**Visit note: frame for 5-inch FPV quadcopters**

The customer is a small brand that sells bare frames to freestyle pilots. Each pilot adds the rest, flies hard, crashes often and repairs in the field. They expect 2,000 frames a year.

The pilots' parts are given:
- Propellers: 127 mm across. Tips at least 10 mm apart and clear of the frame.
- Motors: up to 29 mm across, on four M3 screws, 16 to 19 mm apart. Each pulls up to 13 N.
- Flight controller: M3 holes 30.5 mm square, shielded from vibration, 14 mm tall from its underside.
- Speed controllers: one near each motor, 45 x 15 mm.
- Radio: M2 holes 20 mm square.
- Flight camera: 28 mm wide and 26 high, on M2 side screws. The body reaches 10 mm behind them. The lens, 14 mm across, reaches 18 ahead. Tilt 5 to 45 degrees.
- Battery: 230 g, 75 x 35 x 35 mm.
- Action camera: 120 g, above the nose, on the pilot's own mount.

Battery and action camera should balance about the middle of the motors. Flying mass is 0.7 kg.

The bare frame may weigh 160 g and must fit a 200 x 240 x 60 mm box. No motor seat may bend more than 0.5 mm at full thrust. Against a flat wall, from the front or the side, neither lens nor motors may touch first. Pilots must be able to repair a broken arm in the field with one hex key, with the flight controller left in place. The electronics must be reachable without moving the flight camera. Outer edges must not cut wires or straps.

The maker is a sheet-routing shop. It cuts plates one at a time, and every turn-over is handwork. It wants to prove the fits on sheet from its own rack before it cuts sheet for frames that fly.

**Design reasoning**

### What full throttle does to the frame

Four motors at 13 N lift 0.7 kg, so a hard pull-out gives 4 x 13 / 0.7 = 74 N per kilogram. The battery then presses with 17 N and the action camera with 9 N. Each arm carries 13 N at its motor. Crashes load the frame harder, but the brief gives no speed, so I design for repair and leave crash strength to trials.

### Where the rotors go

Lengthwise, 127 mm propellers with 10 mm between them need 137 mm between motors. I take 140. Across, the front propellers must pass the camera's housing, whose screw heads reach 18.7 mm from the centre line. That needs 18.7 + 63.5 = 82.2 mm, and I take 85. The result is a 220 mm motor diagonal with the arms 50.5 degrees from the fore-aft line.

A square X on the same diagonal loses. Its motors stand 77.8 mm out, so the propellers come within 14.3 mm of the centre line and cut into the housing.

### Arms that come off one at a time

A one-piece cross is simpler, but one broken arm would scrap the plate that carries everything else. I use four separate arms, clamped between a 2 mm main plate and a 2 mm lower brace. Each has two M3 x 10 screws from below, into press nuts on top of the main plate. Loose nuts would need a spanner under the flight controller.

The clearance holes alone would let an arm swing 0.2 mm over its 18.4 mm screw pitch, or 1.0 mm each way at the motor. So the arm roots have flats that butt on their neighbours and set the heading. The screws lie about 1 mm either side of the arm's axis, so the arms of one diagonal are turned over, and one shape serves all four places.

The flight controller stands on four grommets in the main plate. Its screws go in from below through 6 mm holes in the brace, and their heads hang in 6.5 mm wells in the arms. To change an arm, the pilot removes its two screws and slackens the other six by five turns. The brace drops 2.5 mm. The grommet lip and screw head need 0.8 + 1.65 = 2.45 mm, and the arm slides out.

### Arm section and sheet

From outer clamp screw to motor is 81 mm, so thrust bends the arm with 13 x 81 = 1,050 N mm. At the outer hole 16.8 mm of width is left, which gives 24 MPa, against 600 MPa for carbon-epoxy. Stiffness decides instead. In carbon-epoxy at 60 GPa, a section 20 x 4 mm bends 13 x 81³ / (3 x 60,000 x 107) = 0.36 mm. At 3 mm thick it would bend 0.85 mm and miss the limit. Aluminium arms would weigh about 111 g against 64 g and take the frame to some 187 g.

The shop has phenolic laminate in its rack, not carbon-epoxy. The five plate types are therefore listed in phenolic, at final thickness, to prove cutter paths and fits. Frames that fly are cut from 3K twill carbon-epoxy, for which the sections are sized. A phenolic arm is about an eighth as stiff and bends some 2.9 mm, so that set must not fly.

The arm widens to 31 mm under the motor and runs 26 mm past its centre, so once the propellers of a level frame have struck, the tip meets a wall before the motor does.

### Battery above, electronics between

Slung underneath, a 35 mm battery would need about 27 mm more ground clearance and make the frame some 80 mm tall. It goes on top, on a 2 mm plate carried by five 20 mm aluminium standoffs. The controller sits 4 mm above the main plate, 2 mm clear of the nuts and screw tips, with 16 mm left above its underside.

The battery pad's centre is 31 mm behind the middle, and the action camera's bar is 60.5 mm ahead: 230 x 31.25 = 7,190 g mm against 120 x 60.5 = 7,260.

Even with the whole 17 N at the middle of the 66 mm span between standoffs, the moment is 280 N mm. That is 15 MPa, of the same 600, in the 28 mm of width left beside the long windows. The rear of the plate tapers, since at full width it would pass the rear propellers by only 1.4 mm.

Speed controllers lie on the arms, with wires entering through the open sides. The radio screws or ties to two slots in the tail, whose ends make the 20 mm square.

### A camera cage that stays put

Hanging the camera from the top plate would move it whenever the bay is opened. Two 3 mm cage plates stand on the main plate instead. A tongue on each side of the nose passes through a slot in each plate, and a tab on each rises into the top plate. The action camera's 9 N acts 20 mm ahead of the tongues: 180 N mm, or 9 N at the tabs 20 mm higher.

Three 28 mm cross standoffs join the plates. The nose is 28.08 mm wide, so the plates spring onto its shoulders as the screws seat, and this size sets the grip, not the torque. The upper standoff also carries the action camera's mount, which can share the front top screw.

The camera body's rear corner sweeps a radius of 16.4 mm about its pivot. The top plate's front edge is 16.7 mm away and the main plate's 16.5 mm. The lens sweeps 19.3 mm and stays about 3 mm behind the guard ring. Lens and standoff need 7 + 2.5 = 9.5 mm between their axes. The lower front standoff is 9.9 mm from the lens's axis at 5 degrees, and the upper one 9.9 mm at 45. With the lower one 0.5 mm higher and the upper one 1 mm lower, the lens would touch them below about 5.3 and above about 44 degrees. Pivot friction holds the tilt, and curved slots take a locking screw.

### Cutting 2,000 sets

Routing needs no moulds, and a new shape costs only a new path. It leaves inside corners round, so the tab slots and the roofs of the tongue slots have relieved corners that clear the mating piece. Outlines and windows are chamfered, because carbon edges conduct and cut insulation. The brace is chamfered on its outer face only and needs one set-up. The other eight plates of a frame are chamfered on both faces, so each is turned over by hand. The rubber battery pad and foam landing pads are die-cut with adhesive backs.

### Putting it together

Nuts, grommets and upright standoffs go onto the main plate. The eight arm screws stand in the brace as pilots, the arms drop over them, and the pack is drawn up evenly and tightened to 0.6 N m. The cage follows, then the top plate and the pads. Every screw takes a 2 mm key. Five screws free the top plate, and the camera stays where it is.

### Check against the brief

- **Propellers:** met, 12.9 mm between tips. The cage's screw heads are 2.7 mm from the disc; blade flex is to be tested.
- **Motor seats:** met, slots for 16 to 19 mm.
- **Bending:** to be tested. In carbon-epoxy the arm alone bends 0.36 mm, and the give of the clamp comes on top. Missed in phenolic.
- **Electronics:** met for room, with 16 mm of height, about 59 mm of arm for each speed controller, and the radio pattern. How well the grommets damp vibration is to be tested.
- **Camera tilt:** on paper the body clears over the whole range, but by only about 0.1 mm at the closest. Play of 0.1 mm in the pivot hole and 0.05 mm in the cut can use that up, so the main plate's front edge must be cut back by 0.5 mm, then tried on the fit set. A body that reaches more than 9.4 mm ahead of the pivot meets the lower front standoff; the customer must give that length. The lens clears both front standoffs by 0.4 mm or more from 5 to 45 degrees.
- **Balance:** met with the battery centred on its pad and the action camera's weight over its standoff.
- **Mass:** about 140 g by estimate, to be weighed.
- **Box:** met, 176 x 212 x 53.3 mm in 200 x 240 x 60.
- **Wall contact:** met with the frame level, arm tips 3.5 mm ahead of the motors and 6 mm outside them. Nose-down at 20 degrees, a motor over 10 mm tall leads its tip and the camera guard. If the customer counts that, the tips need bumpers. Crash strength is to be tested.
- **Arm change:** met on paper with 0.05 mm to spare, if the controller's screws have button heads and the motor's take the same 2 mm key; to be tried on the fit set.
- **Bay access and edges:** met, with outer chamfers of 0.3 to 0.5 mm. Screw holes, screw slots and the brace's upper rim, which lies against the arms, stay sharp.
- **Proving fits on stock sheet:** open. The phenolic set is listed but not yet cut, and carbon-epoxy must replace it in the list for frames that fly.
- **Volume:** not shown. Routing and two dies can make the parts, but a year takes 18,000 plates and 16,000 turn-overs; cutting hours are not costed, and the shop must work them out before release.

The weakest fit is the cage's grip. A standoff 0.1 mm too long removes it, and tongues and tabs then hold the cage by their form alone.

design.py (build123d, millimetres) builds the pieces and their assembly, and ends with product, the parts list, where each made piece names the folder of its shop programs. Its other words: bodies: what moves as one, the first standing still; joins: how the copies of a body hold; joints: a tree, each at 0 in the pose drawn; after: joints that move first; holds_by: the pair that keeps a setting, or hand, or load; order: each copy with the way it comes from, and how far; show: about six seconds of the product at work; comes_out: pulls right out; carries: the load of its use; yearly: how many are made in a year; spec: the ratings, loads, sizes and flows of such a product; tools: tool points with their payload.

FILE: design.py
"""5-inch freestyle quadcopter frame. The nose points to -x; the origin is on the floor under the middle of the motors."""
import math

from build123d import *


# Materials, sheets and levels
FLIGHT_GRADE = "3K twill carbon-epoxy"  # 60 GPa, 600 MPa; the sections are sized for it, and a frame that flies is cut from it
PLATE_MATERIAL = "phenolic laminate"
PAD_MATERIAL = "rubber"
FOOT_MATERIAL = "foam"
ARM_T = 4
PLATE_T = 2
BRACE_T = 2
CAGE_T = 3
FOOT_T = 10
PAD_T = 2
DECK_GAP = 20
ARM_Z = FOOT_T
BRACE_Z = ARM_Z - BRACE_T
MAIN_Z = ARM_Z + ARM_T
DECK_Z = MAIN_Z + PLATE_T
TOP_Z = DECK_Z + DECK_GAP
PAD_Z = TOP_Z + PLATE_T

# Holes, edges and tab joints
M3, M3_PITCH = 3, 0.5
M3_HOLE = 3.2
M2_HOLE = 2.2
ARM_CHAMFER = 0.5
CAGE_CHAMFER = 0.4
PLATE_CHAMFER = 0.3
END_PLAY = 0.15  # a slot is this much longer than its tab or tongue; each is routed to 0.05
TAB_PLAY = 0.3  # across a tab: 0.2 for the sheet's thickness, 0.1 for the cut
TONGUE_PLAY = 0.2  # for the sheet's thickness, all of it under the tongue
SLOT_RELIEF = 1.3  # rounds that clear the corners of a slot
SLOT_R = 0.65  # in the tongue's roots and its slot's lower corners; the other piece's chamfer clears it
SLOT_LEAD_IN = 0.5
TAB_RELIEF = 1.7  # rounds that clear the root of a tab
TAB_R = 0.5  # leads a tab into its slot
WINDOW_R = 0.65

# Arm, along its own x from the middle of the frame
ARM_ANGLE = 50.5
ARM_W = 20
MOTOR_AT = 110
PADDLE_R = 15.5
NECK_R = 25
TIP_REACH = 26
TIP_R = 4
SHAFT_HOLE = 7.5
MOTOR_PATTERN = (16, 19)  # 22xx and 23xx motor base: M3 screws 16 to 19 apart
MOTOR_SLOT_W = 3.1
ROOT_R = 3

# Arm clamp and stack; places are (x, y) in one quarter of the frame
LOBE_AT = 26.5
WAIST_R = 8.5
CROTCH_R = 10
OUTER_SCREW = (17.5, 23)
INNER_SCREW = (7.5, 7.5)
STACK = 30.5  # flight controller pattern, 30.5 x 30.5, M3
STACK_CLEARANCE = 6  # the brace passes over the heads of the stack screws
STACK_WELL = 6.5  # in the arm: head and grommet stand free in it
GROMMET_HOLE = 4.5
NUT_HOLE = 4.2

# Tail, the same on both decks
DECK_W = 40
TAPER_X = 16.5
TAPER_ANGLE = 8.5
TAIL_X = 74
TAIL_R = 4
FRONT_UPRIGHT = (-33, 0)
MIDDLE_UPRIGHT = (33, 14)
REAR_UPRIGHT = (70, 8)

# Main plate
NOSE_X = -46.5
TONGUE_X, TONGUE_L = -40.5, 7  # it stops short of the front edge, so the nose has a shoulder at each end of it
NOSE_BLEND_R = 6
TAIL_ROOT_X = 12  # where the tail's edges start, inside the lobes
TAIL_BLEND_R = 20
RADIO_PATTERN = 20  # receiver and video transmitter pattern, 20 x 20, M2
RADIO_X = 49.5

# Top plate and battery pad
TOP_FRONT_X = -39.5
TOP_CORNER_R = 1.5
TAPER_R = 80
LONG_WINDOW = (5.5, 19.5, 29.5, 6.5, 12.5)  # x of the square end, the shoulder and the point; y of the inner and outer side
SHORT_WINDOW = (61.5, 55.5, 51, 2.5, 6)
WINDOW_FLANK_R = 35  # the hollow sweep from shoulder to point
PAD_FRONT_X = -7
PAD_REAR_X = 69.5
PAD_INSET = 1
PAD_CORNER_R = 2
PAD_NOTCH_D = 7
PAD_MOUTH_R = 1.5
PAD_NOTCH_R = 0.8

# Cage; places are (x, z) in the frame
CAGE_GAP = 28  # full-size flight camera, gripped between the plates by its M2 side screws; the three bars are as long
CAGE_Y = (CAGE_GAP + CAGE_T) / 2
NOSE_GRIP = 0.08  # the main plate's nose is this much wider, so the plates clamp its shoulders as they seat on the bars
NOSE_W = CAGE_GAP + NOSE_GRIP
UPPER_BAR = (-60.5, 49.5)  # a lens 14 across passes this bar and the lower one by 0.4 at the ends of its tilt
LOWER_BAR = (-71.5, 21.5)
REAR_BAR = (-39.5, 19.5)
CROSS_BARS = [UPPER_BAR, LOWER_BAR, REAR_BAR]
KEEL_Z = 12
HEEL_X = -33
CHIN_X = -56.5
GUARD_FOOT = (-75.5, 19)
GUARD_NOSE = (-77, 34.5)
GUARD_PEAK = (-60.5, 54)
SHOULDER_X = -40.5
WING_X = -24.5
WING_DEPTH = 2.5
CHIN_R = 12
GUARD_FOOT_R = 8
GUARD_PEAK_R = 4
SHOULDER_R = 2
HEEL_R = 1
TAB_X = -32
TAB_L = 5.5
CRESCENT = [(-59, 23.5), (-67.5, 25.5), (-69, 37), (-58.5, 45.5), (-45.5, 33.5)]  # lower end, round the guard, upper end
CRESCENT_BOSS = (-57, 32)
CRESCENT_END_R, CRESCENT_BEND_R = 1.2, 5
CAMERA_PIVOT = (-55, 30)  # a camera 26 high that reaches 10 behind it clears both decks and the rear bar at every tilt
# The pivot screws hold the tilt, 5 to 45 degrees, by friction. A second M2 screw in a curved slot can lock it:
# a camera's own in the short lower slot, over 20 degrees, or an adapter bracket's in the rear one, over the whole range.
LOCK_SLOTS = [(10.5, -75, 20), (13.5, -15, 40)]  # radius, middle direction and sweep; both are struck about the pivot

# Landing pads
FOOT_L, FOOT_W = 30, 13
FOOT_AT = 61.5

# Bought parts
HEAD_D, HEAD_H, HEAD_RIM, HEAD_FLAT = 5.7, 1.65, 0.3, 2.6  # ISO 7380 M3
KEY_AF, KEY_DEPTH = 2, 1.1
TIP_CHAMFER = 0.35
ARM_SCREW_L, STANDOFF_SCREW_L = 10, 8
NUT_D, NUT_H, NUT_CHAMFER = 5.5, 2, 0.2
NUT_SHANK_L, NUT_LEAD_IN = 1.5, 0.3
NUT_CREST_D, NUT_TEETH, NUT_TEETH_L = 4.65, 18, 1  # serrations that cut into the wall of the hole
GROMMET_D, GROMMET_R = 5.7, 0.4
GROMMET_HEAD = 4  # the tall pattern, which carries a board 2 above the press nuts and screw tips
GROMMET_LIP = 0.8
STANDOFF_D, STANDOFF_RIM, STANDOFF_CHAMFER = 5, 0.5, 0.2
KNURL_TEETH, KNURL_PITCH, KNURL_DEPTH = 12, 4, 0.1  # diamonds in a ring, and from one to the next along the standoff
KNURL_FOOT, KNURL_CREST = 0.95, 0.25  # a diamond's foot and crest, in pitches
THREAD_DEPTH, MOUTH_CHAMFER = 7.5, 0.3

ALONG_X = (Align.MIN, Align.CENTER)
STANDING = (Align.CENTER, Align.CENTER, Align.MIN)


def both_sides(points):
    return [(x, side * y) for x, y in points for side in (1, -1)]


def quarters(x, y):
    return [(x, y), (-x, y), (-x, -y), (x, -y)]


UPRIGHTS = [FRONT_UPRIGHT, *both_sides([MIDDLE_UPRIGHT, REAR_UPRIGHT])]
CLAMP_SCREWS = quarters(*OUTER_SCREW) + quarters(*INNER_SCREW)


def on_arm(point):
    """A place in the frame's first quarter, in the arm's own axes."""
    return Vector(point).rotate(Axis.Z, -ARM_ANGLE)


def corners(sketch, *points):
    return [sketch.vertices().sort_by_distance((x, y, 0))[0] for x, y in points]


def tail_half_width(x, inset=0):
    taper = math.radians(TAPER_ANGLE)
    return DECK_W / 2 - (x - TAPER_X) * math.tan(taper) - inset / math.cos(taper)


def rims(plate):
    """The edges of a plate's two faces. They are eased wherever a hand, wire or strap can touch."""
    return plate.edges().filter_by(Plane.XY)


def star():
    """The four-lobed outline that clamps the arm roots."""
    with BuildSketch() as outline:
        for side in (1, -1):
            SlotCenterToCenter(2 * LOBE_AT, ARM_W, rotation=side * ARM_ANGLE)
        waist = ARM_W / 2 / math.cos(math.radians(ARM_ANGLE))
        crotch = ARM_W / 2 / math.sin(math.radians(ARM_ANGLE))
        fillet(corners(outline, (0, waist), (0, -waist)), WAIST_R)
        fillet(corners(outline, (crotch, 0), (-crotch, 0)), CROTCH_R)
    return outline.sketch


def deck(front, rear, inset=0):
    """The top deck's outline: parallel sides, then the tapered tail."""
    half = DECK_W / 2 - inset
    side = [(front, half), (TAPER_X, half), (rear, tail_half_width(rear, inset))]
    with BuildSketch() as outline:
        Polygon(*[(x, -y) for x, y in side], *side[::-1], align=None)
        fillet(corners(outline, *both_sides([side[1]])), TAPER_R)
    return outline.sketch


def windows(radius):
    """The four pointed openings of the top deck."""
    with BuildSketch() as openings:
        for end, shoulder, point, inner, outer in (LONG_WINDOW, SHORT_WINDOW):
            with BuildLine():
                Polyline((shoulder, outer), (end, outer), (end, inner), (point, inner))
                RadiusArc((point, inner), (shoulder, outer), math.copysign(WINDOW_FLANK_R, point - end))
            make_face()
        if radius:
            fillet(openings.vertices(), radius)
        mirror(about=Plane.XZ)
    return openings.sketch


def tab_slot():
    """The slot for a cage plate's tab, with relieved corners."""
    length, width = TAB_L + END_PLAY, CAGE_T + TAB_PLAY
    with BuildSketch() as slot:
        Rectangle(length, width)
        with GridLocations(length - SLOT_RELIEF, width, 2, 2):
            Circle(SLOT_RELIEF / 2)
    return slot.sketch


def tongue_slot():
    """The cage stands on the tongue with this slot's roof. Only the roof is relieved, so the keel below has no notch."""
    length = TONGUE_L + END_PLAY
    with BuildSketch() as slot:
        Rectangle(length, PLATE_T + TONGUE_PLAY, align=(Align.CENTER, Align.MAX))
        fillet(slot.vertices().group_by(Axis.Y)[0], SLOT_R)
        with GridLocations(length - SLOT_RELIEF, 0, 2, 1):
            Circle(SLOT_RELIEF / 2)
    return slot.sketch


def make_arm():
    tip_x = MOTOR_AT + TIP_REACH - TIP_R
    flank = Vector(0, 1).rotate(Axis.Z, -math.degrees(math.asin((PADDLE_R - TIP_R) / (TIP_REACH - TIP_R))))
    spear = [(MOTOR_AT + PADDLE_R * flank.X, PADDLE_R * flank.Y), (tip_x + TIP_R * flank.X, TIP_R * flank.Y)]
    clamp = star()
    with BuildPart() as arm:
        with BuildSketch() as outline:
            # The root is a quarter of the clamp; its two flats butt on the neighbours' and set the heading
            add(clamp, rotation=-ARM_ANGLE)
            Rectangle(MOTOR_AT, MOTOR_AT, rotation=-ARM_ANGLE, align=Align.MIN, mode=Mode.INTERSECT)
            fillet(corners(outline, (0, 0)), ROOT_R)
            with Locations((LOBE_AT, 0)):
                Rectangle(MOTOR_AT - LOBE_AT, ARM_W, align=ALONG_X)
            with Locations((MOTOR_AT, 0)):
                Circle(PADDLE_R)
            with Locations((tip_x, 0)):
                Circle(TIP_R)
            Polygon(*[(x, -y) for x, y in spear], *spear[::-1], align=None)
            fillet(corners(outline, *both_sides([(MOTOR_AT - PADDLE_R, ARM_W / 2)])), NECK_R)
        extrude(amount=ARM_T)
        chamfer(rims(arm), ARM_CHAMFER)
        with BuildSketch():
            with Locations((MOTOR_AT, 0)):
                Circle(SHAFT_HOLE / 2)
                with PolarLocations(sum(MOTOR_PATTERN) / 4, 4, start_angle=45):
                    SlotCenterToCenter((MOTOR_PATTERN[1] - MOTOR_PATTERN[0]) / 2, MOTOR_SLOT_W)
            with Locations(on_arm(OUTER_SCREW), on_arm(INNER_SCREW)):
                Circle(M3_HOLE / 2)
            with Locations(on_arm((STACK / 2, STACK / 2))):
                Circle(STACK_WELL / 2)
        extrude(amount=ARM_T, mode=Mode.SUBTRACT)
    return arm.part


def make_lower_brace():
    """Its chamfered face is the outer one; the other lies on the arms."""
    with BuildPart() as brace:
        extrude(star(), amount=BRACE_T)
        chamfer(rims(brace).group_by(Axis.Z)[-1], PLATE_CHAMFER)
        with BuildSketch():
            with Locations(*CLAMP_SCREWS):
                Circle(M3_HOLE / 2)
            with GridLocations(STACK, STACK, 2, 2):
                Circle(STACK_CLEARANCE / 2)
        extrude(amount=BRACE_T, mode=Mode.SUBTRACT)
    return brace.part


def make_main_plate():
    clamp = star()
    lobe_x, lobe_y, _ = Vector(LOBE_AT, 0).rotate(Axis.Z, ARM_ANGLE)
    # The blend touches both the side of the nose and the front lobe
    blend_y = NOSE_W / 2 + NOSE_BLEND_R
    blend_x = -lobe_x - math.sqrt((ARM_W / 2 + NOSE_BLEND_R) ** 2 - (lobe_y - blend_y) ** 2)
    tail = [(x, tail_half_width(x)) for x in (TAIL_ROOT_X, TAIL_X)]
    tongue_ends = (TONGUE_X - TONGUE_L / 2, TONGUE_X + TONGUE_L / 2)
    tongue_roots, tongue_tips = (both_sides([(x, y) for x in tongue_ends]) for y in (NOSE_W / 2, CAGE_GAP / 2 + CAGE_T))
    with BuildPart() as plate:
        with BuildSketch() as outline:
            add(clamp)
            Polygon(*[(x, -y) for x, y in tail], *tail[::-1], align=None)
            fillet(corners(outline, *both_sides([tail[1]])), TAIL_R)
            fillet(corners(outline, *both_sides([(lobe_x + ARM_W / 2, lobe_y)])), TAIL_BLEND_R)
            with Locations((NOSE_X, 0)):
                Rectangle(-NOSE_X, NOSE_W, align=ALONG_X)
            Polygon((blend_x, blend_y), (blend_x, -blend_y), (-lobe_x, -lobe_y), (-lobe_x, lobe_y), align=None)
            with Locations(*both_sides([(blend_x, blend_y)])):
                Circle(NOSE_BLEND_R, mode=Mode.SUBTRACT)
            with Locations((TONGUE_X, 0)):
                Rectangle(TONGUE_L, CAGE_GAP + 2 * CAGE_T)
            fillet(corners(outline, *tongue_roots), SLOT_R)
            fillet(corners(outline, *tongue_tips, *both_sides([(NOSE_X, NOSE_W / 2)])), TAB_R)
            with Locations(*both_sides([(RADIO_X, RADIO_PATTERN / 2)])):
                SlotCenterToCenter(RADIO_PATTERN, M2_HOLE, mode=Mode.SUBTRACT)
        extrude(amount=PLATE_T)
        chamfer(rims(plate), PLATE_CHAMFER)
        with BuildSketch():
            with Locations(*CLAMP_SCREWS):
                Circle(NUT_HOLE / 2)
            with GridLocations(STACK, STACK, 2, 2):
                Circle(GROMMET_HOLE / 2)
            with Locations(*UPRIGHTS):
                Circle(M3_HOLE / 2)
        extrude(amount=PLATE_T, mode=Mode.SUBTRACT)
    return plate.part


def make_top_plate():
    blank, slot = deck(TOP_FRONT_X, TAIL_X), tab_slot()
    openings = windows(WINDOW_R)  # the points are rounded for the cutter
    with BuildPart() as plate:
        with BuildSketch() as outline:
            add(blank)
            fillet(outline.vertices().group_by(Axis.X)[0], TOP_CORNER_R)
            fillet(outline.vertices().group_by(Axis.X)[-1], TAIL_R)
            add(openings, mode=Mode.SUBTRACT)
        extrude(amount=PLATE_T)
        chamfer(rims(plate), PLATE_CHAMFER)
        with BuildSketch():
            with Locations(*UPRIGHTS):
                Circle(M3_HOLE / 2)
            with Locations(*both_sides([(TAB_X, CAGE_Y)])):
                add(slot)
        extrude(amount=PLATE_T, mode=Mode.SUBTRACT)
    return plate.part


def make_cage_plate():
    """Lies flat: its x is the frame's x, its y the frame's z."""
    heel, chin, shoulder = (HEEL_X, KEEL_Z), (CHIN_X, KEEL_Z), (SHOULDER_X, TOP_Z)
    wing_top, wing_tip, flank = (WING_X, TOP_Z), (WING_X, TOP_Z - WING_DEPTH), (HEEL_X, DECK_Z)
    slot = tongue_slot()
    with BuildSketch() as window:
        with BuildLine():
            Line(*CRESCENT[:2])
            ThreePointArc(*CRESCENT[1:4])
            Line(*CRESCENT[3:])
            ThreePointArc(CRESCENT[-1], CRESCENT_BOSS, CRESCENT[0])
        make_face()
        fillet(corners(window, CRESCENT[0], CRESCENT[-1]), CRESCENT_END_R)
        fillet(corners(window, CRESCENT[1], CRESCENT[3]), CRESCENT_BEND_R)
    with BuildPart() as plate:
        with BuildSketch() as outline:
            with BuildLine():
                Polyline(flank, heel, chin, GUARD_FOOT)
                ThreePointArc(GUARD_FOOT, GUARD_NOSE, GUARD_PEAK)
                Polyline(GUARD_PEAK, shoulder, wing_top, wing_tip)
                TangentArc(flank, wing_tip, tangent=(0, 1))
            make_face()
            fillet(corners(outline, chin), CHIN_R)
            fillet(corners(outline, GUARD_FOOT), GUARD_FOOT_R)
            fillet(corners(outline, GUARD_PEAK), GUARD_PEAK_R)
            fillet(corners(outline, shoulder), SHOULDER_R)
            fillet(corners(outline, heel, wing_top, wing_tip), HEEL_R)
            with Locations((TAB_X, TOP_Z)):
                Rectangle(TAB_L, 2 * PLATE_T)
                with GridLocations(TAB_L + TAB_RELIEF, 0, 2, 1):
                    Circle(TAB_RELIEF / 2, mode=Mode.SUBTRACT)
            fillet(corners(outline, (TAB_X - TAB_L / 2, PAD_Z), (TAB_X + TAB_L / 2, PAD_Z)), TAB_R)
            add(window.sketch, mode=Mode.SUBTRACT)
        extrude(amount=CAGE_T)
        chamfer(rims(plate), CAGE_CHAMFER)
        with BuildSketch():
            with Locations((TONGUE_X, DECK_Z)):
                add(slot)
        extrude(amount=CAGE_T, mode=Mode.SUBTRACT)
        chamfer(plate.edges(Select.LAST).filter_by(Plane.XY), SLOT_LEAD_IN)
        with BuildSketch():
            with Locations(*CROSS_BARS):
                Circle(M3_HOLE / 2)
            with Locations(CAMERA_PIVOT):
                Circle(M2_HOLE / 2)
            for radius, direction, sweep in LOCK_SLOTS:
                with BuildLine(mode=Mode.PRIVATE) as track:
                    CenterArc(CAMERA_PIVOT, radius, direction - sweep / 2, sweep)
                SlotArc(track.edge(), M2_HOLE)
        extrude(amount=CAGE_T, mode=Mode.SUBTRACT)
    return plate.part


def make_battery_pad():
    blank, openings = deck(PAD_FRONT_X, PAD_REAR_X, PAD_INSET), windows(0)
    notch = PAD_NOTCH_D / 2
    middle_mouth = [(x, tail_half_width(x, PAD_INSET)) for x in (MIDDLE_UPRIGHT[0] - notch, MIDDLE_UPRIGHT[0] + notch)]
    rear_mouth = [(REAR_UPRIGHT[0] - notch, tail_half_width(PAD_REAR_X, PAD_INSET)), (PAD_REAR_X, REAR_UPRIGHT[1] - notch)]
    with BuildPart() as pad:
        with BuildSketch() as outline:
            add(blank)
            fillet(outline.vertices().group_by(Axis.X)[0], PAD_CORNER_R)
            with Locations(*both_sides([(x, y + notch) for x, y in (MIDDLE_UPRIGHT, REAR_UPRIGHT)])):
                SlotCenterToCenter(PAD_NOTCH_D, PAD_NOTCH_D, rotation=90, mode=Mode.SUBTRACT)
            fillet(corners(outline, *both_sides(middle_mouth)), PAD_MOUTH_R)
            fillet(corners(outline, *both_sides(rear_mouth)), PAD_NOTCH_R)
            add(openings, mode=Mode.SUBTRACT)
        extrude(amount=PAD_T)
    return pad.part


def make_landing_pad():
    with BuildPart() as foot:
        with BuildSketch():
            SlotOverall(FOOT_L, FOOT_W)
        extrude(amount=FOOT_T)
    return foot.part


def button_screw(length):
    with BuildPart() as screw:
        with BuildSketch(Plane.XZ):
            with BuildLine():
                Polyline((HEAD_FLAT / 2, HEAD_H), (0, HEAD_H), (0, -length), (M3 / 2 - TIP_CHAMFER, -length),
                         (M3 / 2, TIP_CHAMFER - length), (M3 / 2, 0), (HEAD_D / 2, 0), (HEAD_D / 2, HEAD_RIM))
                RadiusArc((HEAD_FLAT / 2, HEAD_H), (HEAD_D / 2, HEAD_RIM), HEAD_D / 2)
            make_face()
        revolve(axis=Axis.Z)
        with BuildSketch(Plane.XY.offset(HEAD_H)):
            RegularPolygon(KEY_AF / 2, 6, major_radius=False)
        extrude(amount=-KEY_DEPTH, mode=Mode.SUBTRACT)
    return screw.part


def make_arm_screw():
    return button_screw(ARM_SCREW_L)


def make_standoff_screw():
    return button_screw(STANDOFF_SCREW_L)


def standoff(length):
    """A diamond-knurled pillar, tapped M3 from both ends."""
    core_r = STANDOFF_D / 2 - KNURL_DEPTH
    half_w, half_l = core_r * math.sin(math.pi / KNURL_TEETH), KNURL_PITCH / 2
    rings = int(length / half_l) - 1
    first_z = (length - (rings - 1) * half_l) / 2
    with BuildPart() as diamond:
        for radius, size in ((core_r - KNURL_DEPTH, KNURL_FOOT), (STANDOFF_D / 2, KNURL_CREST)):
            with BuildSketch(Plane.YZ.offset(radius)):
                Polygon((size * half_w, 0), (0, size * half_l), (-size * half_w, 0), (0, -size * half_l), align=None)
        loft(ruled=True)
    with BuildPart() as pillar:
        with BuildSketch(Plane.XZ):
            Polygon((M3 / 2 + MOUTH_CHAMFER, 0), (STANDOFF_D / 2 - STANDOFF_CHAMFER, 0), (STANDOFF_D / 2, STANDOFF_CHAMFER),
                    (STANDOFF_D / 2, STANDOFF_RIM), (core_r, STANDOFF_RIM), (core_r, length / 2), (0, length / 2),
                    (0, THREAD_DEPTH), (M3 / 2, THREAD_DEPTH), (M3 / 2, MOUTH_CHAMFER), align=None)
        revolve(axis=Axis.Z)
        mirror(about=Plane.XY.offset(length / 2))
        with Locations(*[Location((0, 0, first_z + ring * half_l), ring * 180 / KNURL_TEETH) for ring in range(rings)]):
            with PolarLocations(0, KNURL_TEETH):
                add(diamond.part)
    return pillar.part


def make_upright_standoff():
    return standoff(DECK_GAP)


def make_cross_standoff():
    return standoff(CAGE_GAP)


def make_press_nut():
    with BuildPart() as nut:
        Cylinder(NUT_D / 2, NUT_H, align=STANDING)
        chamfer(nut.edges().sort_by(Axis.Z)[-1], NUT_CHAMFER)
        with Locations((0, 0, -NUT_SHANK_L)):
            Cylinder(NUT_HOLE / 2, NUT_SHANK_L, align=STANDING)
        chamfer(nut.edges().sort_by(Axis.Z)[0], NUT_LEAD_IN)
        with BuildSketch():
            with PolarLocations(NUT_HOLE / 2, NUT_TEETH):
                RegularPolygon((NUT_CREST_D - NUT_HOLE) / 2, 3)
        extrude(amount=-NUT_TEETH_L)
        Hole(M3 / 2)
    return nut.part


def make_grommet():
    """Its groove runs from z = 0 to the main plate's thickness."""
    with BuildPart() as grommet:
        with BuildSketch(Plane.XZ) as section:
            with Locations((M3 / 2, -GROMMET_LIP)):
                Rectangle((GROMMET_D - M3) / 2, GROMMET_LIP + PLATE_T + GROMMET_HEAD, align=Align.MIN)
            fillet(section.vertices().group_by(Axis.X)[-1], GROMMET_R)
            with Locations((GROMMET_HOLE / 2, 0)):
                Rectangle(GROMMET_D, PLATE_T, align=Align.MIN, mode=Mode.SUBTRACT)
        revolve(axis=Axis.Z)
    return grommet.part


ARM_HEADINGS = [ARM_ANGLE, 180 - ARM_ANGLE, 180 + ARM_ANGLE, -ARM_ANGLE]
HEAD_DOWN = (180, 0, 0)

if __name__ == "__main__":
    arm, cage_plate, landing_pad = make_arm(), make_cage_plate(), make_landing_pad()
    upright, cross_bar = make_upright_standoff(), make_cross_standoff()
    arm_screw, standoff_screw = make_arm_screw(), make_standoff_screw()
    press_nut, grommet = make_press_nut(), make_grommet()
    # One arm shape serves all four places; those of one diagonal are turned over
    arm_faces = [Location((0, 0, ARM_Z)), Location((0, 0, MAIN_Z), HEAD_DOWN)] * 2
    assembly = Compound(children=[
        Location((0, 0, MAIN_Z)) * make_main_plate(),  # Main plate-1
        Location((0, 0, ARM_Z), HEAD_DOWN) * make_lower_brace(),  # Lower brace-1
        Location((0, 0, TOP_Z)) * make_top_plate(),  # Top plate-1
        Location((0, 0, PAD_Z)) * make_battery_pad(),  # Battery pad-1
        *[Rot(0, 0, heading) * face * arm for heading, face in zip(ARM_HEADINGS, arm_faces)],  # Arm
        *[Rot(0, 0, heading) * Pos(FOOT_AT, 0, 0) * landing_pad for heading in ARM_HEADINGS],  # Landing pad
        *[Location((0, side * CAGE_Y + CAGE_T / 2, 0), (90, 0, 0)) * cage_plate for side in (1, -1)],  # Cage plate
        *[Location((x, y, DECK_Z)) * upright for x, y in UPRIGHTS],  # Upright standoff
        *[Location((x, CAGE_GAP / 2, z), (90, 0, 0)) * cross_bar for x, z in CROSS_BARS],  # Cross standoff
        *[Location((x, y, DECK_Z)) * press_nut for x, y in CLAMP_SCREWS],  # Press nut
        *[Location((x, y, MAIN_Z)) * grommet for x, y in quarters(STACK / 2, STACK / 2)],  # Grommet
        *[Location((x, y, BRACE_Z), HEAD_DOWN) * arm_screw for x, y in CLAMP_SCREWS],  # Arm screw
        *[Location((x, y, MAIN_Z), HEAD_DOWN) * standoff_screw for x, y in UPRIGHTS],  # Standoff screw
        *[Location((x, side * (CAGE_GAP / 2 + CAGE_T), z), (-90 * side, 0, 0)) * standoff_screw for side in (1, -1) for x, z in CROSS_BARS],  # Standoff screw
        *[Location((x, y, PAD_Z)) * standoff_screw for x, y in UPRIGHTS],  # Standoff screw
    ])


def copies(name, first, last):
    return [f"{name}-{n}" for n in range(first, last + 1)]


def stock_standoff(length, grams):
    return {"bought": f"knurled aluminium standoff M3 x {length}, female-female, outside {STANDOFF_D}", "material": "aluminium", "finish": BRONZE, "grams": grams,
            "threads": [{"male": False, "d": M3, "pitch": M3_PITCH, "from": [0, 0, mouth], "to": [0, 0, end]}
                        for mouth, end in ((0, THREAD_DEPTH), (length, length - THREAD_DEPTH))]}


CARBON = "#3c3c3e plastic"
BRONZE, BLACK_STEEL = "#c9ad8e anodised aluminium", "blackened steel"
UP, DOWN = [0, 0, 1], [0, 0, -1]
TOP_SCREWS = [f"top screw {n}" for n in range(1, len(UPRIGHTS) + 1)]
DECK_SCREWS = copies("Standoff screw", 12, 16)
LIFT = 20
WITHDRAWN = 360 * (LIFT + STANDOFF_SCREW_L) / M3_PITCH

FLYING_KG, BATTERY_KG, ACTION_CAMERA_KG = 0.7, 0.23, 0.12
ACTION_CAMERA_AT = [UPPER_BAR[0], 0, UPPER_BAR[1]]
THRUST_N = 13  # each motor
PULL_OUT = len(ARM_HEADINGS) * THRUST_N / FLYING_KG  # newtons a kilogram at full throttle

product = {
    "name": "5-inch freestyle FPV quadcopter frame",
    "yearly": 2000,
    "pieces": {
        "Main plate": {"folder": "main_plate", "material": PLATE_MATERIAL, "finish": CARBON},
        "Lower brace": {"folder": "lower_brace", "material": PLATE_MATERIAL, "finish": CARBON},
        "Top plate": {"folder": "top_plate", "material": PLATE_MATERIAL, "finish": CARBON},
        "Arm": {"folder": "arm", "material": PLATE_MATERIAL, "finish": CARBON},
        "Cage plate": {"folder": "cage_plate", "material": PLATE_MATERIAL, "finish": CARBON},
        "Battery pad": {"folder": "battery_pad", "material": PAD_MATERIAL, "finish": "#08080a plastic"},
        "Landing pad": {"folder": "landing_pad", "material": FOOT_MATERIAL, "finish": "black foam"},
        "Upright standoff": stock_standoff(DECK_GAP, 0.7),
        "Cross standoff": stock_standoff(CAGE_GAP, 1.1),
        # All screws go in with medium thread locker: arm screws at 0.6 N m, the others at 0.5 N m
        "Arm screw": {"bought": f"ISO7380 M3x{ARM_SCREW_L}", "finish": BLACK_STEEL},
        "Standoff screw": {"bought": f"ISO7380 M3x{STANDOFF_SCREW_L}", "finish": BLACK_STEEL},
        "Press nut": {"bought": f"broaching press nut M3, head {NUT_D} x {NUT_H}, shank knurled to {NUT_CREST_D}, for a {NUT_HOLE} mm hole", "material": "steel", "finish": BLACK_STEEL, "grams": 0.35,
                      "threads": [{"male": False, "d": M3, "pitch": M3_PITCH, "from": [0, 0, -NUT_SHANK_L], "to": [0, 0, NUT_H]}]},
        "Grommet": {"bought": f"M3 damping grommet for a {GROMMET_HOLE} mm hole, {PLATE_T} mm panel, head {GROMMET_D} x {GROMMET_HEAD}", "material": "rubber", "finish": "black rubber", "grams": 0.12},
    },
    "bodies": {
        "frame": ["Main plate-1"],
        "top deck": ["Top plate-1", "Battery pad-1"],
        **{name: [screw] for name, screw in zip(TOP_SCREWS, DECK_SCREWS)},
    },
    "joins": [
        *[[nut, "Main plate-1", "press"] for nut in copies("Press nut", 1, 8)],
        *[[grommet, "Main plate-1", "snap"] for grommet in copies("Grommet", 1, 4)],
        # The cage plates are held by screws: the rear bar's two clamp them onto the nose
        # The pads stick by their own peel-off adhesive
        *[[f"Landing pad-{n}", f"Arm-{n}", "glue"] for n in range(1, 5)],
        ["Battery pad-1", "Top plate-1", "glue"],
    ],
    # The frame is sold without motors, electronics or camera, so it has no drives and no rotor or tilt joint.
    # The joints open the electronics bay: five screws hold the top deck shut, and a hand holds it once it is lifted.
    # To change an arm, take out its two screws and slacken the other six by five turns: it drops clear of the stack screw's head
    # and slides out, while the other arms stay on their screws and the stack stays in place.
    "joints": [
        *[{"name": name, "type": "screw", "on": "frame", "moves": name, "at": [x, y, PAD_Z], "axis": UP, "pitch": M3_PITCH,
           "range": [0, WITHDRAWN], "comes_out": True} for name, (x, y) in zip(TOP_SCREWS, UPRIGHTS)],
        {"name": "top deck", "type": "slide", "on": "frame", "moves": "top deck", "at": [0, 0, TOP_Z], "axis": UP,
         "range": [0, LIFT], "comes_out": True, "holds_by": "hand", "after": {name: WITHDRAWN for name in TOP_SCREWS}},
    ],
    "order": [
        {"put": ["Main plate-1"]},
        {"put": copies("Press nut", 1, 8), "from": UP, "travel": 10},
        {"put": copies("Grommet", 1, 4), "from": UP, "travel": 10},
        {"put": copies("Upright standoff", 1, 5), "from": UP, "travel": 10},
        {"put": copies("Standoff screw", 1, 5), "from": DOWN, "travel": 15},
        # The screws stand in the brace as pilots: each arm drops over two, and butts on its neighbours only with the right face up.
        # The pack is then drawn up to the main plate by turning the screws in evenly.
        {"group": "arms", "steps": [
            {"put": ["Lower brace-1"]},
            {"put": copies("Arm screw", 1, 8), "from": DOWN, "travel": 15},
            *[{"put": [arm], "from": UP, "travel": 10} for arm in copies("Arm", 1, 4)]]},
        {"put": ["@arms"], "from": DOWN, "travel": 10},
        {"put": ["Cage plate-1"], "path": [[0, 4, 0], [0, 0, 40]]},
        {"put": copies("Cross standoff", 1, 3), "from": UP, "travel": 40},
        {"put": copies("Standoff screw", 6, 8), "from": [0, 1, 0], "travel": 15},
        {"put": ["Cage plate-2"], "path": [[0, -4, 0], [0, 0, 45]]},
        {"put": copies("Standoff screw", 9, 11), "from": [0, -1, 0], "travel": 15},
        {"put": ["Top plate-1"], "from": UP, "travel": 25},
        {"put": DECK_SCREWS, "from": UP, "travel": 15},
        {"put": ["Battery pad-1"], "from": UP, "travel": 20},
        {"put": copies("Landing pad", 1, 4), "from": DOWN, "travel": 10},
    ],
    "show": [
        {"move": {name: WITHDRAWN for name in TOP_SCREWS}, "seconds": 1.5},
        {"move": {"top deck": LIFT}, "seconds": 1.5},
        {"move": {"top deck": 0}, "seconds": 1.5},
        {"move": {name: 0 for name in TOP_SCREWS}, "seconds": 1.5},
    ],
    "tools": [{"on": "Battery pad-1", "at": [(PAD_FRONT_X + PAD_REAR_X) / 2, 0, PAD_Z + PAD_T], "payload_kg": BATTERY_KG},
              {"on": "Cross standoff-1", "at": ACTION_CAMERA_AT, "payload_kg": ACTION_CAMERA_KG}],
    "carries": [{"on": ["Battery pad-1"], "newtons": round(BATTERY_KG * PULL_OUT)}],
    "spec": {
        "grams": 140,
        "mates": [["Main plate-1", f"holes {STACK}"]],
        # In flight: the motors' thrust, and the action camera in a pull-out, which lies ahead of the landing pads
        "loads": [*[{"on": f"Arm-{n}", "newtons": THRUST_N, "way": UP, "at": [*Vector(MOTOR_AT, 0, MAIN_Z).rotate(Axis.Z, heading)]}
                    for n, heading in enumerate(ARM_HEADINGS, 1)],
                  {"on": "Cross standoff-1", "newtons": round(ACTION_CAMERA_KG * PULL_OUT), "way": DOWN, "at": ACTION_CAMERA_AT}],
    },
}
